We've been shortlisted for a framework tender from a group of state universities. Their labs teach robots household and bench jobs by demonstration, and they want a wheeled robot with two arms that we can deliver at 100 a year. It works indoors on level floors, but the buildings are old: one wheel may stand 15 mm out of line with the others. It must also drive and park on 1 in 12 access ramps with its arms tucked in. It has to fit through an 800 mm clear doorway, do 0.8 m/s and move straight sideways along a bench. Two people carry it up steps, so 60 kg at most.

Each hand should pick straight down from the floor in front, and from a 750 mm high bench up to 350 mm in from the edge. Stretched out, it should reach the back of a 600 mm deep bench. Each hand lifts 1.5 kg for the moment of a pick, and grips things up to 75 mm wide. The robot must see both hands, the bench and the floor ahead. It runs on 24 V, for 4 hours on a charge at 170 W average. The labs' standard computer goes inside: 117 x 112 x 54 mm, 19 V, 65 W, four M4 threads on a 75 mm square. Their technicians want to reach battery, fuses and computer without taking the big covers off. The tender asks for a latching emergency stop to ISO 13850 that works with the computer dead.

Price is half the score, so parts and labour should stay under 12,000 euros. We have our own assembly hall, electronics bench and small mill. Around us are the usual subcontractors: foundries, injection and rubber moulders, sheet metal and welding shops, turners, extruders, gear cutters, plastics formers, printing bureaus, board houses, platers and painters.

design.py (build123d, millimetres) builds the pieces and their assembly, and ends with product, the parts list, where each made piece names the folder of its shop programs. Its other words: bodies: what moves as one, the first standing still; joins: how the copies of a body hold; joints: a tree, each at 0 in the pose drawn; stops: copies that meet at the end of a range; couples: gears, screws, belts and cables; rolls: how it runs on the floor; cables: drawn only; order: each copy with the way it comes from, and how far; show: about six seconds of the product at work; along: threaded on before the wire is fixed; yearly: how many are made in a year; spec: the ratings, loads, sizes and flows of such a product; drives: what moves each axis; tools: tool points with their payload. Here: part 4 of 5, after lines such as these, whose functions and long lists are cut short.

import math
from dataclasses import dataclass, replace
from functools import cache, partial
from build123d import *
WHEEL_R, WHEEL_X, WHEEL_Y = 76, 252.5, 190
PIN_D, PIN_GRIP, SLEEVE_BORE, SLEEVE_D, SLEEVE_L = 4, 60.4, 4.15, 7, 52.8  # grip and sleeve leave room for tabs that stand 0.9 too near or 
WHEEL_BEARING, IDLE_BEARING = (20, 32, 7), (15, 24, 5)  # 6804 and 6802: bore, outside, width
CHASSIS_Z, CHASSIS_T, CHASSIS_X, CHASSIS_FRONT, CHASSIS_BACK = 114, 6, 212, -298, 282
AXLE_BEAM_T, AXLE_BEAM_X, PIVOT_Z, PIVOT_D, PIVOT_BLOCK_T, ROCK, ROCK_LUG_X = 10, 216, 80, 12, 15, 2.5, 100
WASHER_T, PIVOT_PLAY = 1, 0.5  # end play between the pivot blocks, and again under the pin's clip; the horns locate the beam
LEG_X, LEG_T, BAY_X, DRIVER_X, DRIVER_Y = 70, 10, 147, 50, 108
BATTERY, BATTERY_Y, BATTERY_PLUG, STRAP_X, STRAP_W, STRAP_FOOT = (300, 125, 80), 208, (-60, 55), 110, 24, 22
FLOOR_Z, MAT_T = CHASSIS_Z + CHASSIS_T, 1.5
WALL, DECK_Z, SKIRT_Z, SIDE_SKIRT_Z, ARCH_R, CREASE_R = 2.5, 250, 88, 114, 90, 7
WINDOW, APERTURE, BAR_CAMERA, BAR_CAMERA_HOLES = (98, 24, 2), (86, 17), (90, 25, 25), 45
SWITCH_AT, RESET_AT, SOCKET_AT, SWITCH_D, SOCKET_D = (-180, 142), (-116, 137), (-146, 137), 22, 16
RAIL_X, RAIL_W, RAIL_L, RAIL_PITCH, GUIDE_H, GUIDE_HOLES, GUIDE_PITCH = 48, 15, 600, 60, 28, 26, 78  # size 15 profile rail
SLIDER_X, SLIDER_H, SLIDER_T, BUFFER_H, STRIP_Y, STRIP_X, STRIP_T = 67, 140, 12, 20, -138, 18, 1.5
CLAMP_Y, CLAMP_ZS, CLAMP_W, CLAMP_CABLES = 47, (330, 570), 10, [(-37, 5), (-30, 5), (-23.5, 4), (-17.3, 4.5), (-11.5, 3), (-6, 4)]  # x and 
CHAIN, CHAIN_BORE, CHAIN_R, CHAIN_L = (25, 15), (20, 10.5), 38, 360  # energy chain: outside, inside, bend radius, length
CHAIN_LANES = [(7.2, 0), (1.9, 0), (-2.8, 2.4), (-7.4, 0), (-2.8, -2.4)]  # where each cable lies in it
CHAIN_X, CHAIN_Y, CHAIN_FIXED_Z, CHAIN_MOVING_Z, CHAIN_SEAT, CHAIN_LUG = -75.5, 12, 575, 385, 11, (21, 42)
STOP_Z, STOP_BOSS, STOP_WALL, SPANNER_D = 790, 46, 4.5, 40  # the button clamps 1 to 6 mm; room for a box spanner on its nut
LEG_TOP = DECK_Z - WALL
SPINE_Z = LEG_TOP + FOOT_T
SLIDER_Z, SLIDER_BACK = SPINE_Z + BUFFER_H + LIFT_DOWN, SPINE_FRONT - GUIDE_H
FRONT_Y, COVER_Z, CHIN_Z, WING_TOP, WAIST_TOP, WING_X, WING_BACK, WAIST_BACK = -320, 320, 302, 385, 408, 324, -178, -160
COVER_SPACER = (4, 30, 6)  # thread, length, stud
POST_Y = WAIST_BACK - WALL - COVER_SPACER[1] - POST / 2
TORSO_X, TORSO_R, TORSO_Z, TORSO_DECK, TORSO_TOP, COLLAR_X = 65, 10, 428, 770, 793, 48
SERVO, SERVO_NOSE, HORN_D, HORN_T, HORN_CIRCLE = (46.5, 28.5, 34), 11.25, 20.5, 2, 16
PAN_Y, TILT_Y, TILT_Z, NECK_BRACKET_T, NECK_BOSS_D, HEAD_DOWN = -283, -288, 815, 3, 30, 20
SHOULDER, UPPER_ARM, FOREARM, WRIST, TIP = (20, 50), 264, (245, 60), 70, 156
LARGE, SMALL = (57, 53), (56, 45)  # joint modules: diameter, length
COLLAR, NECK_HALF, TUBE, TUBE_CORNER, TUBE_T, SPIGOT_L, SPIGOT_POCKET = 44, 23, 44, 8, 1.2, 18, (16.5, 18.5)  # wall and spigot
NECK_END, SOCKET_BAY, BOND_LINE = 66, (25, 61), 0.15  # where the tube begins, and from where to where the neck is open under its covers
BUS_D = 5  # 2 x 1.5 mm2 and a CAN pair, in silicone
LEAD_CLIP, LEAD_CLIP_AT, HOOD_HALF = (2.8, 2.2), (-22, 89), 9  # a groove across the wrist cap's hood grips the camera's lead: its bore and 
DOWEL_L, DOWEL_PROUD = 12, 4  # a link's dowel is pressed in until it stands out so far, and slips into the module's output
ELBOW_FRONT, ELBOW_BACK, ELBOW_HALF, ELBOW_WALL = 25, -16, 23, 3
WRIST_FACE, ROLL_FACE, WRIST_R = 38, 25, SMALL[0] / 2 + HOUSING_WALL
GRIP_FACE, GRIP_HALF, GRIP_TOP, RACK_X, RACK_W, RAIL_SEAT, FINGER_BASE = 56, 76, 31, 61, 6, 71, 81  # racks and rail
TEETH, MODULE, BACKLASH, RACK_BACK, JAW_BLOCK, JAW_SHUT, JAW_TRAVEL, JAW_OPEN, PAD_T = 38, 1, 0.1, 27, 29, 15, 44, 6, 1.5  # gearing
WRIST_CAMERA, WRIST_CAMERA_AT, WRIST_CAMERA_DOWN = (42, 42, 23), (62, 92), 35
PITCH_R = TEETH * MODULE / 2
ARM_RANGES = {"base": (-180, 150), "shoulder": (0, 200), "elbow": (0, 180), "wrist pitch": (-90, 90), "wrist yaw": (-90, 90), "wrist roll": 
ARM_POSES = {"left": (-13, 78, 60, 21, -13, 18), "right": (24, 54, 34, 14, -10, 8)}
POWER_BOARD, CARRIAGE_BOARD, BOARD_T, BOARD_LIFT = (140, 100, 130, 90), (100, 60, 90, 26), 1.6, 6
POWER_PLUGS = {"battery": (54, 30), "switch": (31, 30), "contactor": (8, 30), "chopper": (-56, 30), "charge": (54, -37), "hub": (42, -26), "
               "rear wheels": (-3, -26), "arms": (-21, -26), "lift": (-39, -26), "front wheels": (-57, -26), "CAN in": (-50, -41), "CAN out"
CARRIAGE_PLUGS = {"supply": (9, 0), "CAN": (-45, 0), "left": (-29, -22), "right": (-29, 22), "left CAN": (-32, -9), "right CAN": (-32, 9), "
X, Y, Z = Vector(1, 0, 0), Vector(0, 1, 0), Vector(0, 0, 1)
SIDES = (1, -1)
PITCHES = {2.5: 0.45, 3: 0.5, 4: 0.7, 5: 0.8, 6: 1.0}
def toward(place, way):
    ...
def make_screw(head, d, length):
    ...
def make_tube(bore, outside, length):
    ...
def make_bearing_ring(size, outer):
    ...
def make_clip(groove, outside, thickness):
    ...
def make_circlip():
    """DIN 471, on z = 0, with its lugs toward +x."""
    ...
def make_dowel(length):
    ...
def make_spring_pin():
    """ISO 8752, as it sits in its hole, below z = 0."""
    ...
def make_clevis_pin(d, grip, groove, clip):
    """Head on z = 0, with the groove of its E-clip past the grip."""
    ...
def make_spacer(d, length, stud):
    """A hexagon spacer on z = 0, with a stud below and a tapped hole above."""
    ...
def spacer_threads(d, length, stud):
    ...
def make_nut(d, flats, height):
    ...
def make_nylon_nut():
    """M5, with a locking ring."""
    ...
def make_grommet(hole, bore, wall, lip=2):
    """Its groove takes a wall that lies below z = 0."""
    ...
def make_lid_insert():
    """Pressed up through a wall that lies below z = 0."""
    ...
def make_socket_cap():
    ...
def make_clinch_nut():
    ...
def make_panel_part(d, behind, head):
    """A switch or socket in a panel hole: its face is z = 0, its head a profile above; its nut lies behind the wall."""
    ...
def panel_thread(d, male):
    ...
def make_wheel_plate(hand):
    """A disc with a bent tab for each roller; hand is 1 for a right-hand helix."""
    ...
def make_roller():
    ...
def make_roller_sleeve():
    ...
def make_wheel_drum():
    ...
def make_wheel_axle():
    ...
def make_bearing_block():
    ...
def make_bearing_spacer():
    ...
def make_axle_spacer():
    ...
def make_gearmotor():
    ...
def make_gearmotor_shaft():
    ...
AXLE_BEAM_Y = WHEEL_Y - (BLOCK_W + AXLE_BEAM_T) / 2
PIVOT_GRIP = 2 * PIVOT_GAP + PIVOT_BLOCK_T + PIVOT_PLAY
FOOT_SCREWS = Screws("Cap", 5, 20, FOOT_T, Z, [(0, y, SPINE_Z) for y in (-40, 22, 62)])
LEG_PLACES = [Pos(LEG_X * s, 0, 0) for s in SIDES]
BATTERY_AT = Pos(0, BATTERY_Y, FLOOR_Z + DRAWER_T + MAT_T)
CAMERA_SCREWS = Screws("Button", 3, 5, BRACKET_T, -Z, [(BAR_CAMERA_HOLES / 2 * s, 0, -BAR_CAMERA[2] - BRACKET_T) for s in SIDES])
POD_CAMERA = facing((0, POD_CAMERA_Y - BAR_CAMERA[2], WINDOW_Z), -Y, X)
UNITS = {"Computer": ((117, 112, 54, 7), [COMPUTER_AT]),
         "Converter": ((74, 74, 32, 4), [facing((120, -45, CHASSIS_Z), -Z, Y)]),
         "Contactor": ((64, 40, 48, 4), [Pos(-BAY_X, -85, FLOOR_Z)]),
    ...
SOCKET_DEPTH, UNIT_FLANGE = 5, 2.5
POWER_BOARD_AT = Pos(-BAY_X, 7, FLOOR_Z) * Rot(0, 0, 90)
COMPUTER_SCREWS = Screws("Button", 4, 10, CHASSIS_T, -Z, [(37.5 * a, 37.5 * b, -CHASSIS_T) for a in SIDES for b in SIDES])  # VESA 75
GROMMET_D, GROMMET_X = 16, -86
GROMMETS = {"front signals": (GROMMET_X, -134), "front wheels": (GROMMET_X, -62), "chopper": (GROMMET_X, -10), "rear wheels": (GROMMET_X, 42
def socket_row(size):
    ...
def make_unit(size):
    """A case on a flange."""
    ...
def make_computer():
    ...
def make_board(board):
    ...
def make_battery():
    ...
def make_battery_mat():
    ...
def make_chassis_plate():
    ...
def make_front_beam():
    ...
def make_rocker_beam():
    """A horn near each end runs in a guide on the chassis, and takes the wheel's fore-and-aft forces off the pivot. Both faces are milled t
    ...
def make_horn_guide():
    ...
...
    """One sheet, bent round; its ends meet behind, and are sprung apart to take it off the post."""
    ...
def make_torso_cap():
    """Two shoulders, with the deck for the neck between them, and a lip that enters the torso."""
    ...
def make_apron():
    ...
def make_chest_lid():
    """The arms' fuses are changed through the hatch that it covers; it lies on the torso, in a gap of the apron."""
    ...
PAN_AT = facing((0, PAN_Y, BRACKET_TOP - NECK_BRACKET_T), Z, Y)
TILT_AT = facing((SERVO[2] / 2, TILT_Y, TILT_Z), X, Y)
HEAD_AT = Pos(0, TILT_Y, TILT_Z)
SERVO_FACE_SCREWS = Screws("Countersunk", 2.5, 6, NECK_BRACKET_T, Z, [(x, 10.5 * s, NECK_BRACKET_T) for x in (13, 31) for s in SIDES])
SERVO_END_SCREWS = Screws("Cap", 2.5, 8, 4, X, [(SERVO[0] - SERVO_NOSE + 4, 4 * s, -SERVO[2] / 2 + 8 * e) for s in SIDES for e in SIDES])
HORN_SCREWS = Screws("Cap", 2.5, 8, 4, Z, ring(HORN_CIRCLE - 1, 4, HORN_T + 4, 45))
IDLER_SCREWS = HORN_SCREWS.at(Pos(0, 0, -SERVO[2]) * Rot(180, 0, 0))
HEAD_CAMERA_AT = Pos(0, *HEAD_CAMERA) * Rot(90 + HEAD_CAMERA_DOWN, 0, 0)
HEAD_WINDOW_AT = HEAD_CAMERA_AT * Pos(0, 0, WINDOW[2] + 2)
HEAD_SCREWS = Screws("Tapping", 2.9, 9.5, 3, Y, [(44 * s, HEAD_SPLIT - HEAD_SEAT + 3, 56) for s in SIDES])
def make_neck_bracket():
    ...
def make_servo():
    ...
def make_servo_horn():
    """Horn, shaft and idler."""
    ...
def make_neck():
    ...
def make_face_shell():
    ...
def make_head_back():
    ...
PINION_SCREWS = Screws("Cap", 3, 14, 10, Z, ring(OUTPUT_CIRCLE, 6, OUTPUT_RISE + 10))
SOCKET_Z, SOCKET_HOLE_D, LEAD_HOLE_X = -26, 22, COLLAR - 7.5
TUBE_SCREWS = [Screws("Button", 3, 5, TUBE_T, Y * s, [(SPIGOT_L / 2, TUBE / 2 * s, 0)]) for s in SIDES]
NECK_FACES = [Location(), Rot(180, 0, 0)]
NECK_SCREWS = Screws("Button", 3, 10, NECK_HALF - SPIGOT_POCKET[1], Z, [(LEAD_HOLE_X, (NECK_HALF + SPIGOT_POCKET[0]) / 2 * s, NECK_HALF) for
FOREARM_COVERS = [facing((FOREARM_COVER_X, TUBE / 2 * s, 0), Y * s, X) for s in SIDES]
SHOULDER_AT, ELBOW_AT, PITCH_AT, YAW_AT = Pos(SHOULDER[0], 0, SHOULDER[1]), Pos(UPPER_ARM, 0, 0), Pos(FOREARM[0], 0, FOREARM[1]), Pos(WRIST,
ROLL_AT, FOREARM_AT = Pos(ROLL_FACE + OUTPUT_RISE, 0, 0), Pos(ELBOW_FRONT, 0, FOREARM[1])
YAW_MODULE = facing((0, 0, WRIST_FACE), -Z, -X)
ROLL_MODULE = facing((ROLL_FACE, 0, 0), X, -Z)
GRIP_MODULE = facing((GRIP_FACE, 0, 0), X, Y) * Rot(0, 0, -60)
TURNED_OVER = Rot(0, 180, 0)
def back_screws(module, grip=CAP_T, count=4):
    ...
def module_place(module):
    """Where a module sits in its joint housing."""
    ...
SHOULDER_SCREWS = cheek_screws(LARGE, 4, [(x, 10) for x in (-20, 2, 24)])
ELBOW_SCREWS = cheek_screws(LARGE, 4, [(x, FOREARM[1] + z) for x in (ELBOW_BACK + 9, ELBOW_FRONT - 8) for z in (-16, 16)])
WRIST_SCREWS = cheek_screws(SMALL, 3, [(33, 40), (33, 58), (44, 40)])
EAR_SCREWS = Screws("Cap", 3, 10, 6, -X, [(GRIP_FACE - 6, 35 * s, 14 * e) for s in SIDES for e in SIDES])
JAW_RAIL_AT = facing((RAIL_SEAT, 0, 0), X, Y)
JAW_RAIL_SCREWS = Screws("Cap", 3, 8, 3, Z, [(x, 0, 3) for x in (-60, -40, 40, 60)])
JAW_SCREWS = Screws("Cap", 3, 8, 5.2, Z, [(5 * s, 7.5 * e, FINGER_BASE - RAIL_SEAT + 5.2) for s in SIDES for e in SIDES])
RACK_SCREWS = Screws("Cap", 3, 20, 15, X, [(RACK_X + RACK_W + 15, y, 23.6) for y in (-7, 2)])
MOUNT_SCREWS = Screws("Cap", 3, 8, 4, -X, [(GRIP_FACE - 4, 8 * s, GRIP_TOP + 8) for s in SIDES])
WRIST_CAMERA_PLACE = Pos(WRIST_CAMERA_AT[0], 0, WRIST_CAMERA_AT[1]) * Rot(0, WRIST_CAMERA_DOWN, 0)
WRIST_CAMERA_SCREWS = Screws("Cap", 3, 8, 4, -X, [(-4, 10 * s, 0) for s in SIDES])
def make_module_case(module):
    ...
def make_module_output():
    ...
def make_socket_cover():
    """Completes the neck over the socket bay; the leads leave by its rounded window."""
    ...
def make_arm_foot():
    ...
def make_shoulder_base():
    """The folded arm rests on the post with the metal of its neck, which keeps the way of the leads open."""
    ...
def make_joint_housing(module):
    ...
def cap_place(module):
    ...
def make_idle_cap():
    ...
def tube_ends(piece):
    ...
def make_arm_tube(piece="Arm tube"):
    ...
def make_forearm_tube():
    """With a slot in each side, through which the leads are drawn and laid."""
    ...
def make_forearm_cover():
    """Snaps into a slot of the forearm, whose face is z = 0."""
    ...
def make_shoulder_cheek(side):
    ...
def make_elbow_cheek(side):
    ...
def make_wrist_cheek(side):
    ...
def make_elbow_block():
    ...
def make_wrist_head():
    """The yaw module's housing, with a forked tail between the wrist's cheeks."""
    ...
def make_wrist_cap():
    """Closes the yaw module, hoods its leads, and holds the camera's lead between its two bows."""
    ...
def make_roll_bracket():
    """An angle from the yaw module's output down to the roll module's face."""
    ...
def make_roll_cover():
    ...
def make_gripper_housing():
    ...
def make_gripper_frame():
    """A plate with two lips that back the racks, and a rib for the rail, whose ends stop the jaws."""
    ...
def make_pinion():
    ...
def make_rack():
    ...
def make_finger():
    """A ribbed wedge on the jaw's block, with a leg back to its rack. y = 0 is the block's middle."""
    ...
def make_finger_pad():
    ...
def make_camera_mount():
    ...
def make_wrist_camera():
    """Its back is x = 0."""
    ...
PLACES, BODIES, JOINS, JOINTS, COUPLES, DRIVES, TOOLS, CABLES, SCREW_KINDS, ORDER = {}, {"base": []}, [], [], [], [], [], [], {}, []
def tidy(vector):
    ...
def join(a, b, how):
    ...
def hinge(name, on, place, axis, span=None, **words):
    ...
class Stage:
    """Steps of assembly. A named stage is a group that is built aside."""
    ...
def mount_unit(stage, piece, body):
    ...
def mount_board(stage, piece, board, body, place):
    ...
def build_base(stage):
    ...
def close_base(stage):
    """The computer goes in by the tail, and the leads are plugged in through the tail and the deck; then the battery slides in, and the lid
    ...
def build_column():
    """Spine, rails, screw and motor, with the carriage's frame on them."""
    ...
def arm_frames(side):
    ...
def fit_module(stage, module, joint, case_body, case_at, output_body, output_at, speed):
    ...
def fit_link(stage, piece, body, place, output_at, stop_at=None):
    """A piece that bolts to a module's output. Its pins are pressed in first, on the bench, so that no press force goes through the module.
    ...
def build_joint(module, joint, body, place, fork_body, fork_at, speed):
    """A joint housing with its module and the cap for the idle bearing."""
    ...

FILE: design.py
def fit_tube(stage, piece, body, place, near, far, far_end):
    """Bonds a tube on a spigot with epoxy, and a joint housing into its other end; screws hold both while it cures."""
    tube = stage.put(piece, body, place, X, 40)
    stage.take(far_end, toward(place, X), 40)
    for at, spigot in zip(tube_ends(piece), (near, far)):
        join(tube, spigot, "glue")
        for screws in TUBE_SCREWS:
            stage.screw(screws, body, place * at)
    return tube


def close_necks(stage, body, *places):
    """The leads are drawn through the tube and plugged in; then the covers go on."""
    for at in [place * face for place in places for face in NECK_FACES]:
        stage.put("Socket cover", body, at, Z, 15)
        stage.screw(NECK_SCREWS, body, at)


def fit_cheeks(stage, name, module, body, place, joint_at, housing_body, screws=None):
    """The bearing is pressed on the idle cheek, on the bench, and slides into its cap; the drive cheek is bolted to the module. Screws join both to the next link."""
    idle, at = Stage(f"{body} idle cheek"), joint_at * module_place(module)
    journal, bearing_at = idle.put(f"{name} idle cheek", body, place), at * cap_place(module) * Pos(0, 0, -IDLE_BEARING[2])
    _, inner = idle.unit([("Idle bearing outer ring", housing_body, bearing_at), ("Idle bearing inner ring", body, bearing_at)], -Z, 15)
    join(inner, journal, "press")
    stage.take(idle, toward(place, -Y), 20)
    fit_link(stage, f"{name} drive cheek", body, place, at)
    for s in screws or ():
        stage.screw(screws[s], body, place)


def build_gripper(side, body, place):
    stage, name = Stage(f"{side} gripper"), f"{side} gripper"
    frame = stage.put("Gripper frame", body, place)
    turn = math.degrees(JAW_OPEN / PITCH_R)
    pinion_at = place * GRIP_MODULE * Rot(0, 0, 150 - turn)
    fit_module(stage, SMALL, name, body, place * GRIP_MODULE, name, pinion_at, 286)  # its driver is set to 2.3 N m: 60 N at each jaw, which the size 9 blocks bear
    pinion = stage.put("Gripper pinion", name, pinion_at, Z, 25)
    stage.screw(PINION_SCREWS, name, pinion_at)
    jaws = {f"{side} jaw {k + 1}": place * Rot(180 * k, 0, 0) * Pos(0, JAW_SHUT + JAW_OPEN, 0) for k in range(2)}
    _, *blocks = stage.unit([("Jaw rail", body, place * JAW_RAIL_AT), *[("Jaw guide block", jaw, at * JAW_RAIL_AT) for jaw, at in jaws.items()]], Z, 20)
    stage.screw(JAW_RAIL_SCREWS, body, place * JAW_RAIL_AT)
    hinge(name, body, place, -X, (-turn, math.degrees(JAW_TRAVEL / PITCH_R) - turn))
    pads, racks = [], [stage.put("Gripper rack", jaw, at, X, 30) for jaw, at in jaws.items()]
    for (jaw, at), block, rack in zip(jaws.items(), blocks, racks):
        group = Stage(jaw)
        finger = group.put("Finger", jaw, at)
        pads.append(group.put("Finger pad", jaw, at, -Y, 10))
        join(pads[-1], finger, "glue")
        stage.take(group, toward(at, X), 110)
        stage.screw(JAW_SCREWS, jaw, at * JAW_RAIL_AT)
        stage.screw(RACK_SCREWS, jaw, at)
        JOINTS.append({"name": jaw, "type": "slide", "on": body, "moves": jaw, "at": tidy((at * Pos(FINGER_BASE, 0, 0)).position), "axis": tidy(toward(at, Y)), "range": [-JAW_OPEN, JAW_TRAVEL - JAW_OPEN]})
        COUPLES.append({"follows": jaw, "drive": name, "ratio": math.radians(PITCH_R), "between": [rack, pinion]})
        STOPS.append({"joint": jaw, "at": JAW_TRAVEL - JAW_OPEN, "between": [block, frame]})
    STOPS.extend({"joint": jaw, "at": -JAW_OPEN, "between": pads[::s]} for jaw, s in zip(jaws, SIDES))
    stage.put("Camera mount", body, place, Z, 30)
    stage.screw(MOUNT_SCREWS, body, place)
    stage.put("Wrist depth camera", body, place * WRIST_CAMERA_PLACE, X, 20)
    stage.screw(WRIST_CAMERA_SCREWS, body, place * WRIST_CAMERA_PLACE)
    TOOLS.append({"on": frame, "at": tidy((place * Pos(TIP - 20, 0, 0)).position), "payload_kg": 1.5})
    return stage


def build_arm_foot(stage, side):
    foot, at, joint = Stage(f"{side} foot"), ARM_PLACES[side], f"{side} base"
    foot.put("Arm foot", "lift", at)
    fit_module(foot, LARGE, joint, "lift", at, joint, arm_frames(side)[0], 286)
    stage.take(foot, Z, 70)
    stage.screw(ARM_FOOT_SCREWS, "lift", at)


def build_arm(stage, side):
    """The arm is built and tried on the bench, from the shoulder's cheeks to the fingers; six screws hold it on the shoulder base."""
    frames, names = arm_frames(side), [f"{side} {joint}" for joint in ARM_RANGES]
    for name, on, place, axis, (low, high), drawn in zip(names, ["lift", *names], frames, (Z, Y, -Y, Y, Z, X), ARM_RANGES.values(), ARM_POSES[side]):
        hinge(name, on, place, axis, (low - drawn, high - drawn))
    (base, upper, fore, wrist, roll, hand), (at1, at2, at3, at4, at5, at6) = names, frames
    rest = fit_link(stage, "Shoulder base", base, at1, at1)

    arm, (near, shoulder) = Stage(f"{side} arm"), build_joint(LARGE, upper, upper, at2, base, at1 * SHOULDER_AT, 286)
    arm.take(near, toward(at2, Z), 70)
    STOPS.append({"joint": upper, "at": ARM_RANGES["shoulder"][0] - ARM_POSES[side][1], "between": [shoulder, rest]})
    far, elbow = build_joint(LARGE, fore, upper, at2 * ELBOW_AT * TURNED_OVER, fore, at3, 315)
    fit_tube(arm, "Arm tube", upper, at2 * Pos(NECK_END, 0, 0), shoulder, elbow, far)
    close_necks(arm, upper, at2, at2 * ELBOW_AT * TURNED_OVER)
    fit_cheeks(arm, "Shoulder", LARGE, base, at1, at1 * SHOULDER_AT, upper)

    link = Stage(f"{side} forearm")
    block = link.put("Elbow block", fore, at3)
    far, housing = build_joint(SMALL, wrist, fore, at3 * PITCH_AT * TURNED_OVER, wrist, at4, 315)
    tube = fit_tube(link, "Forearm tube", fore, at3 * FOREARM_AT, block, housing, far)
    close_necks(link, fore, at3 * PITCH_AT * TURNED_OVER)
    for at in FOREARM_COVERS:
        join(link.put("Forearm cover", fore, at3 * FOREARM_AT * at, Z, 10), tube, "snap")
    arm.take(link, toward(at3, Z), 80)
    fit_cheeks(arm, "Elbow", LARGE, fore, at3, at3, upper, ELBOW_SCREWS)

    link = Stage(f"{side} hand")
    link.put("Wrist head", wrist, at4)
    fit_module(link, SMALL, roll, wrist, at4 * YAW_AT * YAW_MODULE, roll, at5 * YAW_MODULE, 286)
    link.put("Wrist cap", wrist, at4 * YAW_AT, Z, 20)
    link.screw(back_screws(SMALL, 4, 2), wrist, at4 * YAW_AT * YAW_MODULE)
    fit_link(link, "Roll bracket", roll, at5, at5 * YAW_MODULE, at5 * ROLL_MODULE)
    fit_module(link, SMALL, hand, roll, at5 * ROLL_MODULE, hand, at6 * ROLL_AT.inverse() * ROLL_MODULE, 286)
    link.put("Roll cover", roll, at5, -X, 70)
    link.screw(back_screws(SMALL, 4, 2), roll, at5 * ROLL_MODULE)
    fit_link(link, "Gripper housing", hand, at6, at6 * ROLL_AT.inverse() * ROLL_MODULE)
    link.take(build_gripper(side, hand, at6), toward(at6, X), 70)
    for s in SIDES:
        link.screw(replace(EAR_SCREWS, points=[p for p in EAR_SCREWS.points if p[1] * s > 0]), hand, at6, Y * 80 * s)
    arm.take(link, toward(at4, X), 80)
    fit_cheeks(arm, "Wrist", SMALL, wrist, at4, at4, fore, WRIST_SCREWS)
    stage.take(arm, Z, 80)
    for screws in SHOULDER_SCREWS.values():
        stage.screw(screws, base, at1)


def build_torso(stage):
    cover = stage.put("Carriage cover", "lift", Location(), Z, 480)
    for grommet in stage.several("Cover grommet", "lift", [Pos(ARM_LEAD_AT[0] * s, ARM_LEAD_AT[1], WING_TOP) for s in SIDES]):
        join(grommet, cover, "snap")
    for screws in COVER_SCREWS:
        stage.screw(screws, "lift")
    mount_unit(stage, "USB hub", "lift")
    mount_board(stage, "Carriage board", CARRIAGE_BOARD, "lift", CARRIAGE_BOARD_AT)
    stage.several("Cover spacer", "lift", TORSO_SPACERS, Z, 8)
    bracket = Stage("neck bracket")
    bracket.put("Neck bracket", "lift")
    pan = bracket.unit([("Head servo", "lift", PAN_AT), ("Head servo horn", "head pan", PAN_AT)], -Z, 20)
    bracket.screw(SERVO_FACE_SCREWS, "lift", PAN_AT)
    stage.take(bracket, Z, 90)
    stage.screw(NECK_BRACKET_SCREWS, "lift")
    skin = Stage("torso shell")
    torso = skin.put("Torso shell", "lift")
    for insert in skin.several("Lid insert", "lift", CHEST_LID_INSERTS, -Z, 8):
        join(insert, torso, "press")
    stage.take(skin, Z, 360)
    stage.screw(TORSO_BACK_SCREWS, "lift")
    stage.put("Torso cap", "lift", Location(), Z, 70)
    stage.screw(TORSO_SCREWS, "lift")
    join(stage.put("Apron", "lift", Location(), -Y, 20), torso, "glue")
    stage.put("Chest lid", "lift", CHEST_LID_AT, Z, 20)
    stage.screw(CHEST_LID_SCREWS, "lift", CHEST_LID_AT)
    stage.put("Neck", "head pan")
    stage.screw(HORN_SCREWS, "head pan", PAN_AT)
    tilt = stage.unit([("Head servo", "head pan", TILT_AT), ("Head servo horn", "head tilt", TILT_AT)], -X, 50)
    stage.screw(SERVO_END_SCREWS, "head pan", TILT_AT)
    head, face = Stage("head"), Stage("face")
    head.put("Head back", "head tilt", HEAD_AT)
    head.put("Bar depth camera", "head tilt", HEAD_AT * HEAD_CAMERA_AT, Z, 30)
    head.screw(CAMERA_SCREWS, "head tilt", HEAD_AT * HEAD_CAMERA_AT)
    shell = face.put("Face shell", "head tilt", HEAD_AT)
    join(face.put("Camera window", "head tilt", HEAD_AT * HEAD_WINDOW_AT, Z, 20), shell, "glue")
    head.take(face, toward(HEAD_CAMERA_AT, Z), 80)
    head.screw(HEAD_SCREWS, "head tilt", HEAD_AT)
    stage.take(head, -Y, 50)
    for screws in (HORN_SCREWS, IDLER_SCREWS):
        stage.screw(screws, "head tilt", TILT_AT)
    hinge("head pan", "lift", PAN_AT, Z, (-60, 60))
    hinge("head tilt", "head pan", TILT_AT, Z, (-45 - HEAD_DOWN, 45 - HEAD_DOWN))
    DRIVES.extend({"joint": joint, "by": parts, "rated": 1, "peak": 3, "speed": 115, "brake": False} for joint, parts in (("head pan", pan), ("head tilt", tilt)))


def build_robot():
    stage = Stage()
    build_base(stage)
    stage.take(build_column(), Z, 160)
    for at in LEG_PLACES:
        stage.screw(FOOT_SCREWS, "base", at)
    for side in ARM_POSES:
        build_arm_foot(stage, side)
    build_torso(stage)
    stage.put("Seam bracket", "base", Location(), Y, 40)
    stop = Stage("stop button")
    stop.put("Stop bracket", "base")
    stop.put("Emergency stop button", "base", back_face(STOP_Z), Z, 50)
    stop.put("Panel nut 22", "base", back_face(STOP_Z) * Pos(0, 0, -STOP_WALL - 4), -Z, 70)
    stage.take(stop, Y, 40)
    for piece in BACK_BRACKETS:
        stage.screw(bracket_screws(piece), "base")
    for s, side in zip(SIDES, ("left", "right")):
        stage.several("Cover spacer", "base", COVER_SPACERS[s])
        stage.put(f"Column cover {side}", "base", path=[X * STOP_BOSS / 2 * s, Z * 14, X * 320 * s])
        stage.screw(COLUMN_SCREWS[s], "base")
        stage.screw(seam_screws(s), "base")
    for side in ARM_POSES:
        build_arm(stage, side)
    close_base(stage)


WHEELS, STOPS = [], []
build_robot()


# ---------------------------------------------------------------- cables

def run(body, place, *points):
    """Points of a cable on one body, as (x, y, z) or (x, y, z, direction) in that place's frame."""
    return [(body, (place * Pos(p[:3])).position, toward(place, p[3]) if len(p) > 3 else None) for p in points]


def fixed(*points):
    return run("base", Location(), *points)


def carried(*points):
    return run("lift", Location(), *points)


def socket(unit, k, way, copy=0):
    """A plug in a unit's socket; way is 1 where the cable leaves, -1 where it arrives."""
    size, places = UNITS[unit]
    return run("lift" if unit == "USB hub" else "base", places[copy], (socket_row(size)[k], 0, size[2] - SOCKET_DEPTH, Z * way), (socket_row(size)[k], 0, size[2] + 1, Z * way))[::way]


def plug(name, way, pin=0):
    """A plug on a board; pin is 1 or -1 for one lead of an XT60."""
    body, place, at = ("base", POWER_BOARD_AT, POWER_PLUGS[name]) if name in POWER_PLUGS else ("lift", CARRIAGE_BOARD_AT, CARRIAGE_PLUGS[name])
    return run(body, place * Pos(3.6 * pin, 0), (*at, BOARD_LIFT + BOARD_T, Z * way), (*at, BOARD_LIFT + 18, Z * way))[::way]


def through_floor(name, dy=0, way=1):
    """Through a grommet in the chassis plate; way is 1 going down, -1 going up."""
    x, y = GROMMETS[name]
    return fixed(*[(x, y + dy, z, -Z * way) for z in (FLOOR_Z + 2, CHASSIS_Z - 2)])[::way]


def cable(d, *legs, finish="black rubber"):
    points, through = [point for leg in legs for point in leg], []
    for k, (body, at, way) in enumerate(points):
        way = way or (at - points[k - 1][1]).normalized() + (points[k + 1][1] - at).normalized()
        through.append([body, tidy(at), tidy(way.normalized())])
    CABLES.append({"d": d, "finish": finish, "through": through})


RED = "#b02018 rubber"


def wire_power():
    """Heavy single cores from the battery, the main switch and the contactor; each is unplugged under the fuse lid."""
    x, z = BATTERY_PLUG
    pack = lambda pin: run("base", BATTERY_AT, *[(x + 3.6 * pin, y - BATTERY[1] / 2, z, -Y) for y in (SOCKET_DEPTH, -14)])
    switch = lambda pin: fixed((SWITCH_AT[0] + 4 * pin, SWITCH_AT[1], DECK_Z - 38, Z))
    cable(6, pack(1), fixed((-69, 107, 180), (-164, 69, 166)), plug("battery", -1, 1))
    cable(6, pack(-1), fixed((-88, 98, 186), (-155, 66, 175)), plug("battery", -1, -1), finish=RED)
    cable(6, plug("switch", 1, 1), fixed((-177, 51, 163), (-176, 132, 193)), switch(1), finish=RED)
    cable(6, plug("switch", 1, -1), fixed((-180, 51, 171), (-184, 132, 193)), switch(-1), finish=RED)
    cable(6, plug("contactor", 1, -1), fixed((-176, -11, 178), (-172, -70, 190)), socket("Contactor", 0, -1), finish=RED)
    cable(6, plug("contactor", 1, 1), fixed((-172, -2, 178), (-158, -68, 191)), socket("Contactor", 1, -1), finish=RED)
    cable(5.5, fixed((*SOCKET_AT, DECK_Z - 16, -Z), (-143, 130, 217), (-117, 73, 187)), plug("charge", -1), finish=RED)
    cable(6, plug("chopper", 1), fixed((-161, -46, 166), (-113, -33, 164)), through_floor("chopper"), fixed((-69, 9, 76), (-30, 51, 67)), socket("Brake chopper", 0, -1), finish=RED)
    cable(4, plug("logic", 1), fixed((-108, -11, 185), (-49, -71, 186), (34, -87, 172)), through_floor("converter", -2.2), fixed((85, -71, 75), (111, -72, 68)), socket("Converter", 0, -1), finish=RED)
    cable(4, socket("Converter", 3, 1), fixed((111, -26, 66), (81, -54, 79)), through_floor("converter", 2.2, -1), fixed((87, -51, 162), (136, -10, 191)), socket("Computer", 0, -1))
    cable(7.5, plug("lift", 1), fixed((-114, -2, 193), (-32, 66, 184)), socket("Lift driver", 2, -1), finish=RED)


def wire_stop():
    """The safety relay's inputs, and its outputs to the power board, the computer and the safe torque off inputs of all five drivers."""
    x = CLAMP_CABLES[5][0]
    cable(4, run("base", back_face(STOP_Z), (0, 0, -34, -Z)), fixed((-4, 42, STOP_Z - 22, -Z), *[(x, CLAMP_Y, z, -Z) for z in (CLAMP_ZS[1] + 60, LEG_TOP - 10)], (-24, 66, 210), (-128, 99, 181)), socket("Safety relay", 3, -1))
    cable(3, fixed((*RESET_AT, DECK_Z - 22, -Z), (-121, 134, 214), (-177, 102, 164)), socket("Safety relay", 0, -1))
    cable(3, socket("Contactor", 3, 1), fixed((-128, -68, 188), (-166, 81, 173)), socket("Safety relay", 1, -1))
    cable(4, socket("Safety relay", 2, 1), fixed((-155, 77, 181), (-135, 40, 176)), plug("stop", -1))
    cable(3, plug("coil", 1), fixed((-107, 5, 181), (-129, -53, 197)), socket("Contactor", 2, -1))
    cable(3, socket("Safety relay", 4, 1), fixed((-116, 102, 179), (88, 103, 197), (138, 100, 190)), socket("Computer", 6, -1))
    cable(3, socket("Safety relay", 5, 1), fixed((-111, 74, 170), (-96, -15, 141), (-87, -115, 141)), through_floor("front signals", 2), fixed((-61, -118, 87)), socket("Wheel driver", 2, -1, 1))
    cable(3, socket("Safety relay", 6, 1), fixed((-105, 97, 169), (-39, 87, 167)), socket("Lift driver", 1, -1))
    cable(3, socket("Safety relay", 7, 1), fixed((-101, 91, 161)), through_floor("rear signals", -2), fixed((-60, 98, 86)), socket("Wheel driver", 2, -1, 3))
    for left, end in ((0, -1), (2, 1)):
        cable(3, socket("Wheel driver", 1, 1, left + 1), fixed((0, DRIVER_Y * end, 68, X)), socket("Wheel driver", 1, -1, left))


def wire_wheels():
    """24 V and CAN come to each axle's right driver, and a link takes both on to the left one. One lead serves each motor, its brake and its encoder."""
    cable(7.5, plug("front wheels", 1), fixed((-110, -53, 200), (-78, -62, 195)), through_floor("front wheels"), fixed((-75, -84, 78)), socket("Wheel driver", 4, -1, 1), finish=RED)
    cable(7.5, plug("rear wheels", 1), fixed((-112, 17, 169), (-94, 37, 164)), through_floor("rear wheels"), fixed((-74, 82, 75)), socket("Wheel driver", 4, -1, 3), finish=RED)
    cable(3, socket("Computer", 1, 1), fixed((137, 6, 191), (48, -72, 176), (-72, -129, 144)), through_floor("front signals", -2), fixed((-70, -121, 85)), socket("Wheel driver", 3, -1, 1))
    cable(3, socket("Computer", 5, 1), fixed((134, 83, 190), (59, 85, 175)), socket("Lift driver", 6, -1))
    cable(3, socket("Lift driver", 0, 1), fixed((-57, 85, 163)), through_floor("rear signals", 2), fixed((-73, 105, 81)), socket("Wheel driver", 3, -1, 3))
    for left, end, body in ((0, -1, "base"), (2, 1, "rocker")):
        cable(7, socket("Wheel driver", 0, 1, left + 1), fixed((0, DRIVER_Y * end, 77, X)), socket("Wheel driver", 0, -1, left), finish=RED)
        for copy in (left, left + 1):
            lead = socket("Wheel driver", 5, 1, copy)
            cable(6, lead, run(body, Location(), *[(lead[0][1].X, y * end, WHEEL_R, Y * end) for y in (AXLE_BEAM_Y - 22, WHEEL_Y - 20)]))


def wire_lift():
    cable(6, socket("Lift driver", 3, 1), fixed((0, 72, 175)), run("base", SERVO_AT, (0, 42, -48, -Y)))
    cable(4, socket("Lift driver", 4, 1), fixed((11, 73, 166), (1, 12, 139)), run("base", SERVO_AT, (0, 40, -111, -Y)))
    for at, y, rise, drop in zip(LIMIT_PLACES, (42, 52), (5, -10), (2, 40)):
        cable(3, run("base", at, (0, -7, 4, -Y)), fixed((66, 14, at.position.Z + rise), (58, 37, at.position.Z - drop), (45, y, SPINE_Z + 8, -Z), (45, y, LEG_TOP - 6, -Z), (36, y + 20, 196)), socket("Lift driver", 5, -1))
    cable(3.5, run("base", POD_CAMERA, *[(36.5, 0, z - BAR_CAMERA[2], -Z) for z in (4, -20)]), fixed((47, -201, 235), (87, -106, 220), (142, 21, 195)), socket("Computer", 2, -1))


def chain_path(dx=0.0, dy=0.0):
    """Down from the anchor on the spine, round the bend, and up to the arm on the slider; dy is toward the outside of the bend."""
    x, r, middle = CHAIN_X + dx, CHAIN_R + dy, (CHAIN_FIXED_Z + CHAIN_MOVING_Z + math.pi * CHAIN_R - CHAIN_L) / 2
    return fixed((x, CHAIN_Y + r, CHAIN_FIXED_Z, -Z)) + carried((x, CHAIN_Y + r, middle, -Z), (x, CHAIN_Y, middle - r, -Y), (x, CHAIN_Y - r, middle, Z), (x, CHAIN_Y - r, CHAIN_MOVING_Z, Z))


def lift_loop(k):
    """Up behind the spine, through the energy chain, over the slider and out through the gusset's window."""
    x, (dx, dy), z, top = CLAMP_CABLES[k][0], CHAIN_LANES[k], 387 - 6.5 * k, SLIDER_Z + SLIDER_H + 9
    lane, fixed_top, moving_top = CHAIN_X + dx, CHAIN_FIXED_Z + CHAIN_LUG[1], CHAIN_MOVING_Z + CHAIN_LUG[1]
    arch = fixed((x, CLAMP_Y, LEG_TOP - 8, Z), (x, CLAMP_Y, fixed_top, Z), ((x + lane) / 2, CLAMP_Y + 2 + 3 * k, fixed_top + (x - lane) / 2, -X), (lane, CHAIN_Y + CHAIN_R + dy, fixed_top, -Z))
    return arch + chain_path(dx, dy) + carried((lane, CHAIN_Y - CHAIN_R - dy, moving_top, Z), (lane + 4, -52, top - dy), (lane + 20, -79, top - 3 - dy), (-47 + 1.2 * dx, -97 + dy, top - 30),
                                               (-40 + dx / 2, -109, z + 9), (-25, -130, z - 2, -Y), (-25, -156, z - 2, -Y), (-42, -180 - 4 * k, z + 12), (-46, -202 - 6 * k, TORSO_Z + 15))

def wire_carriage():
    cable(CHAIN[1], chain_path(), finish="black plastic")
    cable(CLAMP_CABLES[0][1], plug("arms", 1, 1), fixed((-110, -2, 172), (-43, 43, 222)), lift_loop(0), carried((-40, -262, 568), (-10, -275, 614)), plug("supply", -1, -1), finish=RED)
    cable(CLAMP_CABLES[1][1], plug("arms", 1, -1), fixed((-106, -5, 178), (-36, 41, 222)), lift_loop(1), carried((-36, -281, 576), (-10, -279, 620)), plug("supply", -1, 1))
    cable(4, socket("Computer", 3, 1), fixed((130, 46, 194), (3, 9, 188), (-89, -30, 170)), plug("CAN in", -1))
    cable(CLAMP_CABLES[2][1], plug("CAN out", 1), fixed((-102, -8, 159), (-30, 42, 220)), lift_loop(2), carried((-20, -261, 529), (-4, -270, 566)), plug("CAN", -1))
    cable(CLAMP_CABLES[3][1], socket("Computer", 4, 1), fixed((133, 63, 196), (-3, 47, 218)), lift_loop(3), carried((-43, -226, 453), (-13, -265, 479)), socket("USB hub", 2, -1))
    cable(CLAMP_CABLES[4][1], plug("hub", 1), fixed((-105, 50, 171), (-15, 53, 224)), lift_loop(4), carried((-34, -250, 473), (-8, -261, 497)), socket("USB hub", 3, -1))
    cable(3, socket("USB hub", 5, 1), carried((22, -274, 552), (24, -276, 630)), plug("servo bus", -1))
    cable(4, plug("pan", 1), carried((-12, -276, 690), (-34, -275, 718), (-26, -268, 742)), run("lift", PAN_AT, (22, SERVO[1] / 2, -22, -Y)))
    cable(4, plug("tilt", 1), carried((16, -274, 680), (38, -258, 720), (36, -230, 752), (12, POST_Y - 10, 763), (5, POST_Y - 10, TORSO_DECK + 6, Z)),
          run("head pan", Location(), (3, -224, TILT_Z - 5), (0, -246, TILT_Z + 11, -Y), (0, TILT_Y + SERVO[0] - SERVO_NOSE, TILT_Z + 11, -Y)), finish="white rubber")
    cable(3.5, socket("USB hub", 4, 1), carried((-30, -270, 545), (-44, -245, 700), (-34, -226, 754), (-12, POST_Y - 10, 763), (-5, POST_Y - 10, TORSO_DECK + 6, Z)),
          run("head pan", Location(), (-4, -232, TILT_Z + 12), (0, -262, TILT_Z + 24)), run("head tilt", HEAD_AT, (0, -24, 44, -Y), (4, -42, 43), (28, -46, 36)), run("head tilt", HEAD_AT * HEAD_CAMERA_AT, (36.5, 0, 4 - BAR_CAMERA[2], Z)), finish="white rubber")


def wire_arm(side, s):
    """The bus runs from module to module; the camera's lead runs beside it."""
    base, upper, fore, wrist, roll, hand = [partial(run, f"{side} {joint}", at) for joint, at in zip(ARM_RANGES, arm_frames(side))]
    foot, (x, y), r, elbow, top = partial(run, "lift", ARM_PLACES[side]), ARM_LEAD_AT, LARGE[0] / 2 - 6, UPPER_ARM - LEAD_HOLE_X, FOREARM[1] + 25
    tail = FOREARM[0] - LEAD_HOLE_X
    cable(BUS_D, plug(side, 1), carried((34 * s, -285, 560), (44 * s, -296, 420), (80 * s, -298, 362), (235 * s, -302, 356)), foot((45, 0, SOCKET_Z - 4), (r, 3 * s, SOCKET_Z - 4, -X)))
    cable(2.5, plug(f"{side} CAN", 1), carried((26 * s, -290, 560), (48 * s, -302, 424), (84 * s, -303, 366), (235 * s, -307, 360)), foot((47, 2 * s, SOCKET_Z + 1), (r, 3 * s, SOCKET_Z + 2, -X)))

    def over_shoulder(dy, reach):
        return carried(((x + dy) * s, y, WING_TOP - 6, Z), ((x + dy) * s, y + 2, WING_TOP + 14)) + base((-reach + 25, dy, 62), (-reach, dy, 88), (-reach + 30, dy, 108)) + upper((LEAD_HOLE_X, dy, 30, -Z))

    def over_elbow(dy):
        return upper((elbow, dy, 28, Z), (UPPER_ARM - 10, dy, 58)) + fore((-52, dy, 20), (-46, dy, FOREARM[1] - 4), (ELBOW_BACK + 6, dy, FOREARM[1], X))

    cable(BUS_D, foot((r, -3 * s, SOCKET_Z + 4, X), (46, -12 * s, SOCKET_Z + 4), (36, -38 * s, SOCKET_Z + 4), (-15, -41 * s, SOCKET_Z + 4)), over_shoulder(2.5, 95), upper((LEAD_HOLE_X - 1, 2.5, 14), (r, 2, 3, -X)))
    slack = [(COLLAR + 30 + 20 * k, 9 * (1, -1)[k % 2], -5 - 7 * (k % 2)) for k in range(7)]  # either plug can be drawn out of its window
    cable(BUS_D, upper((r, 2, -3, X), (COLLAR + 6, 2, -5, X), *slack, (UPPER_ARM - COLLAR - 6, 2, -5, X), (UPPER_ARM - r, 2, -3, X)))
    slack = [(ELBOW_FRONT + 40 + 24 * k, 10, FOREARM[1] + 10 * (1, -1)[k % 2]) for k in range(5)]
    cable(BUS_D, upper((UPPER_ARM - r, 2, 3, -X), (elbow + 1, 2.5, 14)), over_elbow(2.5), fore(*slack, (FOREARM[0] - r, 0, FOREARM[1] - 3, X)))
    # 200 of free lead lie in a bow beside the wrist, so that it bends on 3.5 diameters or more through the whole pitch, and enters its socket straight
    cable(BUS_D, fore((FOREARM[0] - r, 2, FOREARM[1] + 4, -X), (tail + 1, 2.5, top - 11), (tail, 2.5, top + 2, Z), (tail - 4, -14, top + 30)), wrist((-45, -54, 58), (-10, -54, 66), (13, -15, 72), (WRIST - r, -3, WRIST_FACE - SOCKET_Z, X)))
    cable(6, wrist((WRIST - r, 3, WRIST_FACE - SOCKET_Z, -X), (22, 7, 66), (8, 30, 52), (-6, 46, 12), (14, 42, -32)), roll((-28, 20, -44), (ROLL_FACE + SOCKET_Z - 4, 2, -r, Z)))
    # 190 of lead hang in a loop under the hand, so that it bends on 4 diameters or more through the whole roll
    cable(BUS_D, roll((ROLL_FACE + SOCKET_Z + 4, -2, -r, -Z), (0, -3, -70), (22, 4, -89)), hand((32, 18, -79)), run(f"{side} wrist roll", arm_frames(side)[5] * GRIP_MODULE, (r, 0, SOCKET_Z, -X)))
    # the wrist cap holds the camera's lead between a bow for the pitch and a loop for yaw and roll, so that its slack stays clear of the jaws
    clip = [(WRIST + LEAD_CLIP_AT[0], HOOD_HALF * e, LEAD_CLIP_AT[1], -Y) for e in SIDES]
    cable(3, socket("USB hub", (1 - s) // 2, 1), carried((26 * s, -272, 450), (50 * s, -240, 415), (75 * s, -204, 384), (125 * s, y, 360), (205 * s, y, 358)), over_shoulder(-2.5, 128), upper((LEAD_HOLE_X + 2, -2.5, 12), (LEAD_HOLE_X + 16, -3, 3, X), (elbow - 16, -3, 3, X), (elbow - 2, -2.5, 12)),
          over_elbow(-2.5), fore((tail - 16, -3, FOREARM[1] + 3, X), (tail - 2, -2.5, top - 13), (tail, -2.5, top + 2, Z), (tail + 8, 8, top + 26)), wrist((-16, 56, 52), (28, 60, 74), *clip, (44, -54, 82)), roll((-18, -82, 6)), hand((28, -66, 26), (60, -54, 70)),
          run(f"{side} wrist roll", arm_frames(side)[5] * WRIST_CAMERA_PLACE, (6, 4 - WRIST_CAMERA[0] / 2, 0, Y)))


wire_power()
wire_stop()
wire_wheels()
wire_lift()
wire_carriage()
for side, sign in zip(ARM_POSES, SIDES):
    wire_arm(side, sign)


def copies(name, piece):
    return [place * piece for place in PLACES[name]]


def screws(name):
    kind = SCREW_KINDS[name]
    return copies(name, make_screw(kind.head, kind.d, kind.length))


if __name__ == "__main__":
    assembly = Compound(children=[
        *copies("Chassis plate", make_chassis_plate()),  # Chassis plate
        *copies("Front beam", make_front_beam()),  # Front beam
        *copies("Rocker beam", make_rocker_beam()),  # Rocker beam
        *copies("Pivot block", make_pivot_block()),  # Pivot block
        *copies("Horn guide", make_horn_guide()),  # Horn guide
        *copies("Bearing block", make_bearing_block()),  # Bearing block
        *copies("Bearing spacer", make_bearing_spacer()),  # Bearing spacer
        *copies("Wheel axle", make_wheel_axle()),  # Wheel axle
        *copies("Wheel drum", make_wheel_drum()),  # Wheel drum
        *copies("Mecanum wheel plate right hand", make_wheel_plate(1)),  # Mecanum wheel plate right hand
        *copies("Mecanum wheel plate left hand", make_wheel_plate(-1)),  # Mecanum wheel plate left hand
        *copies("Mecanum roller", make_roller()),  # Mecanum roller
        *copies("Roller sleeve", make_roller_sleeve()),  # Roller sleeve
        *copies("Roller pin", make_clevis_pin(PIN_D, PIN_GRIP, 3.2, 0.6)),  # Roller pin
        *copies("Roller clip", make_clip(3.2, 7, 0.6)),  # Roller clip
        *copies("Spring pin", make_spring_pin()),  # Spring pin
        *copies("Wheel bearing outer ring", make_bearing_ring(WHEEL_BEARING, True)),  # Wheel bearing outer ring
        *copies("Wheel bearing inner ring", make_bearing_ring(WHEEL_BEARING, False)),  # Wheel bearing inner ring
        *copies("Axle spacer", make_axle_spacer()),  # Axle spacer
        *copies("Axle circlip", make_circlip()),  # Axle circlip
        *copies("Wheel gearmotor", make_gearmotor()),  # Wheel gearmotor
        *copies("Wheel gearmotor shaft", make_gearmotor_shaft()),  # Wheel gearmotor shaft
        *copies("Pivot bush", make_tube(PIVOT_D + 0.03, PIVOT_D + 4.04, AXLE_BEAM_T)),  # Pivot bush
        *copies("Thrust washer", make_tube(PIVOT_D + 0.3, 34, WASHER_T)),  # Thrust washer
        *copies("Pivot pin", make_clevis_pin(PIVOT_D, PIVOT_GRIP, 9, 1.1)),  # Pivot pin
        *copies("Pivot clip", make_clip(9, 18.5, 1.1)),  # Pivot clip
        *copies("Column leg", make_column_leg()),  # Column leg
        *copies("Nose bracket", make_nose_bracket()),  # Nose bracket
        *copies("Camera stand", make_camera_stand()),  # Camera stand
        *copies("Battery strap", make_battery_strap()),  # Battery strap
        *copies("Battery drawer", make_battery_drawer()),  # Battery drawer
        *copies("Drawer cover", make_drawer_cover()),  # Drawer cover
        *copies("Fuse lid", make_fuse_lid()),  # Fuse lid
        *copies("Lid insert", make_lid_insert()),  # Lid insert
        *copies("Dowel pin 4x8", make_dowel(8)),  # Dowel pin 4x8
        *copies("Dowel pin 4x12", make_dowel(DOWEL_L)),  # Dowel pin 4x12
        *copies("Post nut", make_nylon_nut()),  # Post nut
        *copies("Battery mat", make_battery_mat()),  # Battery mat
        *copies("Grommet", make_grommet(GROMMET_D, 9, CHASSIS_T)),  # Grommet
        *copies("Clinch nut", make_clinch_nut()),  # Clinch nut
        *copies("Battery", make_battery()),  # Battery
        *copies("Computer", make_computer()),  # Computer
        *copies("Converter", make_unit(UNITS["Converter"][0])),  # Converter
        *copies("Contactor", make_unit(UNITS["Contactor"][0])),  # Contactor
        *copies("Safety relay", make_unit(UNITS["Safety relay"][0])),  # Safety relay
        *copies("Brake chopper", make_unit(UNITS["Brake chopper"][0])),  # Brake chopper
        *copies("Lift driver", make_unit(UNITS["Lift driver"][0])),  # Lift driver
        *copies("Wheel driver", make_unit(UNITS["Wheel driver"][0])),  # Wheel driver
        *copies("USB hub", make_unit(UNITS["USB hub"][0])),  # USB hub
        *copies("Power board", make_board(POWER_BOARD)),  # Power board
        *copies("Carriage board", make_board(CARRIAGE_BOARD)),  # Carriage board
        *copies("Board spacer", make_spacer(3, BOARD_LIFT, 5)),  # Board spacer
        *copies("Bar depth camera", make_bar_camera()),  # Bar depth camera
        *copies("Camera window", make_window()),  # Camera window
        *copies("Base shell", make_base_shell()),  # Base shell
        *copies("Main switch", make_panel_part(SWITCH_D, 38, [(17, 0), (17, 2), (14, 3), (13, 12), (0, 12)])),  # Main switch
        *copies("Charging socket", make_panel_part(SOCKET_D, 16, [(10, 0), (10, 2), (8, 2), (8, 8), (6.5, 8), (6.5, 1), (0, 1)])),  # Charging socket
        *copies("Socket cap", make_socket_cap()),  # Socket cap
        *copies("Reset button", make_panel_part(SOCKET_D, 22, [(9, 0), (9, 2), (6, 2), (6, 3), (0, 3)])),  # Reset button
        *copies("Emergency stop button", make_panel_part(SWITCH_D, 34, [(15, 0), (15, 7), (9, 7), (9, 15), (18, 15), (18, 21), (12, 26), (0, 27)])),  # Emergency stop button
        *copies("Panel nut 22", make_nut(SWITCH_D, SWITCH_D + 5, 4)),  # Panel nut 22
        *copies("Panel nut 16", make_nut(SOCKET_D, SOCKET_D + 5, 4)),  # Panel nut 16
        *copies("Spine", make_spine()),  # Spine
        *copies("Column foot", make_column_foot()),  # Column foot
        *copies("Column head", make_column_head()),  # Column head
        *copies("Slot strip", make_slot_strip()),  # Slot strip
        *copies("Lift rail", make_rail(RAIL_W, RAIL_W, RAIL_L, RAIL_SCREWS)),  # Lift rail
        *copies("Lift guide block", make_guide_block(RAIL_W, RAIL_W, (61.4, 34, GUIDE_H), 4.3, GUIDE_SCREWS)),  # Lift guide block
        *copies("Ball screw", make_ball_screw()),  # Ball screw
        *copies("Ball nut", make_ball_nut()),  # Ball nut
        *copies("Fixed bearing unit", make_screw_support("Fixed bearing unit")),  # Fixed bearing unit
        *copies("Floating bearing unit", make_screw_support("Floating bearing unit")),  # Floating bearing unit
        *copies("Lock nut", make_lock_nut()),  # Lock nut
        *copies("Jaw coupling", make_coupling()),  # Jaw coupling
        *copies("Lift servo motor", make_lift_motor()),  # Lift servo motor
        *copies("Lift motor shaft", make_lift_motor_shaft()),  # Lift motor shaft
        *copies("Rubber buffer", make_buffer()),  # Rubber buffer
        *copies("Limit switch", make_limit_switch()),  # Limit switch
        *copies("Cable clamp", make_cable_clamp()),  # Cable clamp
        *copies("Energy chain end", make_chain_end()),  # Energy chain end
        *copies("Chain anchor", make_chain_anchor()),  # Chain anchor
        *copies("Chain arm", make_chain_arm()),  # Chain arm
        *copies("Seam bracket", make_seam_bracket()),  # Seam bracket
        *copies("Stop bracket", make_stop_bracket()),  # Stop bracket
        *copies("Cover grommet", make_grommet(ARM_LEAD_D, 16, WALL)),  # Cover grommet
        *copies("Nut block", make_nut_block()),  # Nut block
        *copies("Slider", make_slider()),  # Slider
        *copies("Gusset", make_gusset()),  # Gusset
        *copies("Cover spacer", make_spacer(*COVER_SPACER)),  # Cover spacer
        *copies("Column cover left", make_column_cover(1)),  # Column cover left
        *copies("Column cover right", make_column_cover(-1)),  # Column cover right
        *copies("Carriage plate", make_carriage_plate()),  # Carriage plate
        *copies("Carriage beam", make_carriage_beam()),  # Carriage beam
        *copies("Torso post", make_torso_post()),  # Torso post
        *copies("Carriage cover", make_carriage_cover()),  # Carriage cover
        *copies("Torso shell", make_torso_shell()),  # Torso shell
        *copies("Torso cap", make_torso_cap()),  # Torso cap
        *copies("Apron", make_apron()),  # Apron
        *copies("Chest lid", make_chest_lid()),  # Chest lid
        *copies("Neck bracket", make_neck_bracket()),  # Neck bracket
        *copies("Neck", make_neck()),  # Neck
        *copies("Face shell", make_face_shell()),  # Face shell
        *copies("Head back", make_head_back()),  # Head back
        *copies("Head servo", make_servo()),  # Head servo
        *copies("Head servo horn", make_servo_horn()),  # Head servo horn
        *copies("Large joint module", make_module_case(LARGE)),  # Large joint module
        *copies("Large module output", make_module_output()),  # Large module output
        *copies("Small joint module", make_module_case(SMALL)),  # Small joint module
        *copies("Small module output", make_module_output()),  # Small module output
        *copies("Idle bearing outer ring", make_bearing_ring(IDLE_BEARING, True)),  # Idle bearing outer ring
        *copies("Idle bearing inner ring", make_bearing_ring(IDLE_BEARING, False)),  # Idle bearing inner ring
        *copies("Arm foot", make_arm_foot()),  # Arm foot
        *copies("Shoulder base", make_shoulder_base()),  # Shoulder base
        *copies("Joint housing", make_joint_housing(LARGE)),  # Joint housing
        *copies("Wrist housing", make_joint_housing(SMALL)),  # Wrist housing
        *copies("Socket cover", make_socket_cover()),  # Socket cover
        *copies("Idle cap", make_idle_cap()),  # Idle cap
        *copies("Arm tube", make_arm_tube()),  # Arm tube
        *copies("Forearm tube", make_forearm_tube()),  # Forearm tube
        *copies("Forearm cover", make_forearm_cover()),  # Forearm cover
        *copies("Shoulder drive cheek", make_shoulder_cheek(1)),  # Shoulder drive cheek
        *copies("Shoulder idle cheek", make_shoulder_cheek(-1)),  # Shoulder idle cheek
        *copies("Elbow drive cheek", make_elbow_cheek(1)),  # Elbow drive cheek
        *copies("Elbow idle cheek", make_elbow_cheek(-1)),  # Elbow idle cheek
        *copies("Wrist drive cheek", make_wrist_cheek(1)),  # Wrist drive cheek
        *copies("Wrist idle cheek", make_wrist_cheek(-1)),  # Wrist idle cheek
        *copies("Elbow block", make_elbow_block()),  # Elbow block
        *copies("Wrist head", make_wrist_head()),  # Wrist head
        *copies("Wrist cap", make_wrist_cap()),  # Wrist cap
        *copies("Roll bracket", make_roll_bracket()),  # Roll bracket
        *copies("Roll cover", make_roll_cover()),  # Roll cover
        *copies("Gripper housing", make_gripper_housing()),  # Gripper housing
        *copies("Gripper frame", make_gripper_frame()),  # Gripper frame
        *copies("Gripper pinion", make_pinion()),  # Gripper pinion
        *copies("Gripper rack", make_rack()),  # Gripper rack
        *copies("Jaw rail", make_rail(9, 6.5, 146, JAW_RAIL_SCREWS)),  # Jaw rail
        *copies("Jaw guide block", make_guide_block(9, 6.5, (JAW_BLOCK, 20, FINGER_BASE - RAIL_SEAT), 2, JAW_SCREWS)),  # Jaw guide block
        *copies("Finger", make_finger()),  # Finger
        *copies("Finger pad", make_finger_pad()),  # Finger pad
        *copies("Camera mount", make_camera_mount()),  # Camera mount
        *copies("Wrist depth camera", make_wrist_camera()),  # Wrist depth camera
        *screws("Button screw M3x5 with nylon patch"),  # Button screw M3x5 with nylon patch
        *screws("Button screw M3x6 with nylon patch"),  # Button screw M3x6 with nylon patch
        *screws("Button screw M3x8 with nylon patch"),  # Button screw M3x8 with nylon patch
        *screws("Button screw M3x10 with nylon patch"),  # Button screw M3x10 with nylon patch
        *screws("Button screw M4x5 with nylon patch"),  # Button screw M4x5 with nylon patch
        *screws("Button screw M4x8 with nylon patch"),  # Button screw M4x8 with nylon patch
        *screws("Button screw M4x10 with nylon patch"),  # Button screw M4x10 with nylon patch
        *screws("Cap screw M2.5x8 with thread lock"),  # Cap screw M2.5x8 with thread lock
        *screws("Cap screw M3x8 with thread lock"),  # Cap screw M3x8 with thread lock
        *screws("Cap screw M3x10 with thread lock"),  # Cap screw M3x10 with thread lock
        *screws("Cap screw M3x12 with thread lock"),  # Cap screw M3x12 with thread lock
        *screws("Cap screw M3x14 with thread lock"),  # Cap screw M3x14 with thread lock
        *screws("Cap screw M3x20 with thread lock"),  # Cap screw M3x20 with thread lock
        *screws("Cap screw M4x12 with thread lock"),  # Cap screw M4x12 with thread lock
        *screws("Cap screw M4x14 with thread lock"),  # Cap screw M4x14 with thread lock
        *screws("Cap screw M4x16 with thread lock"),  # Cap screw M4x16 with thread lock
        *screws("Cap screw M4x60 with thread lock"),  # Cap screw M4x60 with thread lock
        *screws("Cap screw M5x10 with thread lock"),  # Cap screw M5x10 with thread lock
        *screws("Cap screw M5x14 with thread lock"),  # Cap screw M5x14 with thread lock
        *screws("Cap screw M5x16 with thread lock"),  # Cap screw M5x16 with thread lock
        *screws("Cap screw M5x20 with thread lock"),  # Cap screw M5x20 with thread lock
        *screws("Cap screw M5x70 with thread lock"),  # Cap screw M5x70 with thread lock
        *screws("Cap screw M6x20 with thread lock"),  # Cap screw M6x20 with thread lock
        *screws("Cap screw M6x40 with thread lock"),  # Cap screw M6x40 with thread lock
        *screws("Countersunk screw M2.5x6 with thread lock"),  # Countersunk screw M2.5x6 with thread lock
        *screws("Countersunk screw M3x8 with thread lock"),  # Countersunk screw M3x8 with thread lock
        *screws("Countersunk screw M3x12 with thread lock"),  # Countersunk screw M3x12 with thread lock
        *screws("Countersunk screw M5x16 with thread lock"),  # Countersunk screw M5x16 with thread lock
        *screws("Countersunk screw M6x20 with thread lock"),  # Countersunk screw M6x20 with thread lock
        *screws("Tapping screw 2.9x9.5"),  # Tapping screw 2.9x9.5
    ])


def made(folder, material, finish, **words):
    return {"folder": folder, "material": material, "finish": finish, **words}


def bought(name, material, finish, grams, **words):
    return {"bought": name, "material": material, "finish": finish, "grams": grams, **words}


ALUMINIUM, HARD_ALLOY, EXTRUDED, SHEET = "aluminium 6061-T6", "aluminium 7075-T6", "aluminium 6063-T6", "aluminium 5052-H32"
STEEL = "structural steel S355"
BLACK, WHITE = "#17181c anodised aluminium", "#e9ebef paint"
LARGE_MODULE = "joint actuator 4340, 24 V brushless, 40:1 planetary, 9 N m, crossed roller bearing, dual encoders, CAN driver with watchdog"
SMALL_MODULE = "joint actuator 4310, 24 V brushless, 10:1 planetary, 3 N m, crossed roller bearing, dual encoders, CAN driver with watchdog"
GEARMOTOR = "brushless servo motor 24 V 120 W with 19:1 planetary gearbox, encoder and 0.06 N m power-off brake"
LIFT_MOTOR = "servo motor 60 mm, 24 V 200 W, 0.64 N m, with absolute encoder and 1.3 N m power-off brake"
BALL_SCREW, LIFT_GUIDE, JAW_GUIDE = "ball screw 1610, 16 mm, lead 10 mm", "profile rail HGR15 with HGH15 blocks", "profile rail MGN9 with MGN9C blocks"
HEAD_SERVO = "bus servo 12 V, 3 N m and 1.3 A at stall, metal gears, absolute encoder"

product = {
    "name": "Dual-arm mobile manipulator robot with lift column and mecanum wheels",
    "yearly": 100,
    "pieces": {
        "Chassis plate": made("chassis_plate", ALUMINIUM, BLACK),
        "Front beam": made("front_beam", ALUMINIUM, BLACK),
        "Rocker beam": made("rocker_beam", STEEL, "black paint"),
        "Pivot block": made("pivot_block", ALUMINIUM, BLACK),
        "Horn guide": made("horn_guide", "acetal (POM)", "black plastic"),
        "Bearing block": made("bearing_block", ALUMINIUM, BLACK),
        "Bearing spacer": made("bearing_spacer", ALUMINIUM, "aluminium"),
        "Wheel axle": made("wheel_axle", "steel C45", "blackened steel"),
        "Wheel drum": made("wheel_drum", ALUMINIUM, BLACK),
        "Mecanum wheel plate right hand": made("mecanum_wheel_plate_right_hand", STEEL, "#2a2d38 paint"),
        "Mecanum wheel plate left hand": made("mecanum_wheel_plate_left_hand", STEEL, "#2a2d38 paint"),
        "Mecanum roller": made("mecanum_roller", "TPU", "black rubber"),
        "Roller sleeve": made("roller_sleeve", "brass C360", "brass"),
        "Roller pin": bought("clevis pin 4 x 62 with clip groove, hardened", "steel", "steel", 6.4),
        "Roller clip": {"bought": "DIN6799 3.2"},
        "Spring pin": bought("slotted spring pin ISO 8752, 4 x 10", "spring steel", "blackened steel", 0.6),
        "Wheel bearing outer ring": {"bought": "BEARING 6804"},
        "Wheel bearing inner ring": {"bought": "BEARING 6804"},
        "Axle spacer": made("axle_spacer", ALUMINIUM, "aluminium"),
        "Axle circlip": bought("circlip DIN 471, 20 x 1.2", "spring steel", "blackened steel", 1.3, flexible=True),
        "Wheel gearmotor": bought(GEARMOTOR, "steel", "black paint", 730),
        "Wheel gearmotor shaft": bought(GEARMOTOR, "steel", "steel", 60),
        "Pivot bush": bought("sintered bronze bush 12 x 16 x 10", "bronze", "bronze", 7),
        "Thrust washer": bought("PTFE-faced thrust washer 12 x 34 x 1", "bronze", "bronze", 6),
        "Pivot pin": bought("clevis pin 12 x 47 with clip groove, hardened", "steel", "steel", 50),
        "Pivot clip": {"bought": "DIN6799 9"},
        "Column leg": made("column_leg", ALUMINIUM, "aluminium"),
        "Nose bracket": made("nose_bracket", SHEET, "aluminium"),
        "Camera stand": made("camera_stand", SHEET, "aluminium"),
        "Battery strap": made("battery_strap", SHEET, "aluminium"),
        "Battery drawer": made("battery_drawer", "mild steel S235", "zinc steel"),
        "Drawer cover": made("drawer_cover", "ABS", WHITE),
        "Fuse lid": made("fuse_lid", "ABS", WHITE),
        "Lid insert": bought("flanged, knurled press-in insert M3 x 4 for plastics", "brass", "brass", 0.6, threads=[{"male": False, "d": 3, "pitch": PITCHES[3], "from": (0, 0, 0), "to": (0, 0, -WALL - 1.5)}]),
        "Dowel pin 4x8": {"bought": "ISO2338 4x8"},
        "Dowel pin 4x12": {"bought": "ISO2338 4x12"},
        "Post nut": {"bought": "ISO7040 M5"},
        "Battery mat": made("battery_mat", "rubber", "black rubber"),
        "Grommet": bought("rubber grommet for a 16 mm hole", "rubber", "black rubber", 2),
        "Clinch nut": {"bought": "CLINCH M3"},
        "Battery": bought("lithium battery pack 24 V 36 Ah with protection board, thermistor and 60 A fuse", "plastic", "#27489b plastic", 6000),
        "Computer": bought("mini computer 19 V 65 W with CAN interface, digital input and fan", "aluminium", "dark grey paint", 700, threads=COMPUTER_SCREWS.threads()),
        "Converter": bought("DC converter 24 V to 19 V 5 A", "aluminium", "aluminium", 280),
        "Contactor": bought("DC contactor 100 A with mirror contact, 24 V coil", "plastic", "black plastic", 190),
        "Safety relay": bought("safety relay 24 V, two channels, monitored reset, three instant contacts and one delayed by 3 s, 6 A", "plastic", "#d8c020 plastic", 160),
        "Brake chopper": bought("brake chopper for 24 V drives, opens at 30 V, with 3 ohm resistor", "aluminium", "aluminium", 110),
        "Lift driver": bought("servo driver 24 V 30 A peak with brake output, two safe torque off inputs, CAN", "aluminium", "black paint", 260),
        "Wheel driver": bought("brushless motor driver 24 V 20 A, potted, with brake output, two safe torque off inputs, CAN", "aluminium", "black paint", 42),
        "USB hub": bought("USB 3 hub, 9 to 36 V, with TTL bus adapter", "aluminium", "dark grey paint", 90),
        "Power board": made("power_board", "FR4", "green"),
        "Carriage board": made("carriage_board", "FR4", "green"),
        "Board spacer": bought("hexagon spacer M3 x 6, male and female", "brass", "brass", 1.3, threads=spacer_threads(3, BOARD_LIFT, 5)),
        "Bar depth camera": bought("bar depth camera, USB 3, 5 V 2 W", "aluminium", "black paint", 75, threads=CAMERA_SCREWS.threads()),
        "Camera window": made("camera_window", "acrylic", "#08080a plastic"),
        "Base shell": made("base_shell", "ABS", WHITE),
        "Main switch": bought("rotary battery isolator for a 22 mm hole, 24 V 100 A", "plastic", "black plastic", 70, threads=panel_thread(SWITCH_D, True)),
        "Charging socket": bought("charging socket GX16, 2 poles, 10 A", "steel", "steel", 14, threads=panel_thread(SOCKET_D, True)),
        "Socket cap": bought("rubber dust cap for a GX16 socket", "rubber", "black rubber", 2),
        "Reset button": bought("push button 16 mm, normally open, 24 V 2 A", "steel", "#2858b8 plastic", 12, threads=panel_thread(SOCKET_D, True)),
        "Emergency stop button": bought("emergency stop button 22 mm, latching, two normally closed contacts", "plastic", "#c8201c plastic", 35, threads=panel_thread(SWITCH_D, True)),
        "Panel nut 22": bought("panel nut M22 x 1", "steel", "steel", 6, threads=panel_thread(SWITCH_D, False)),
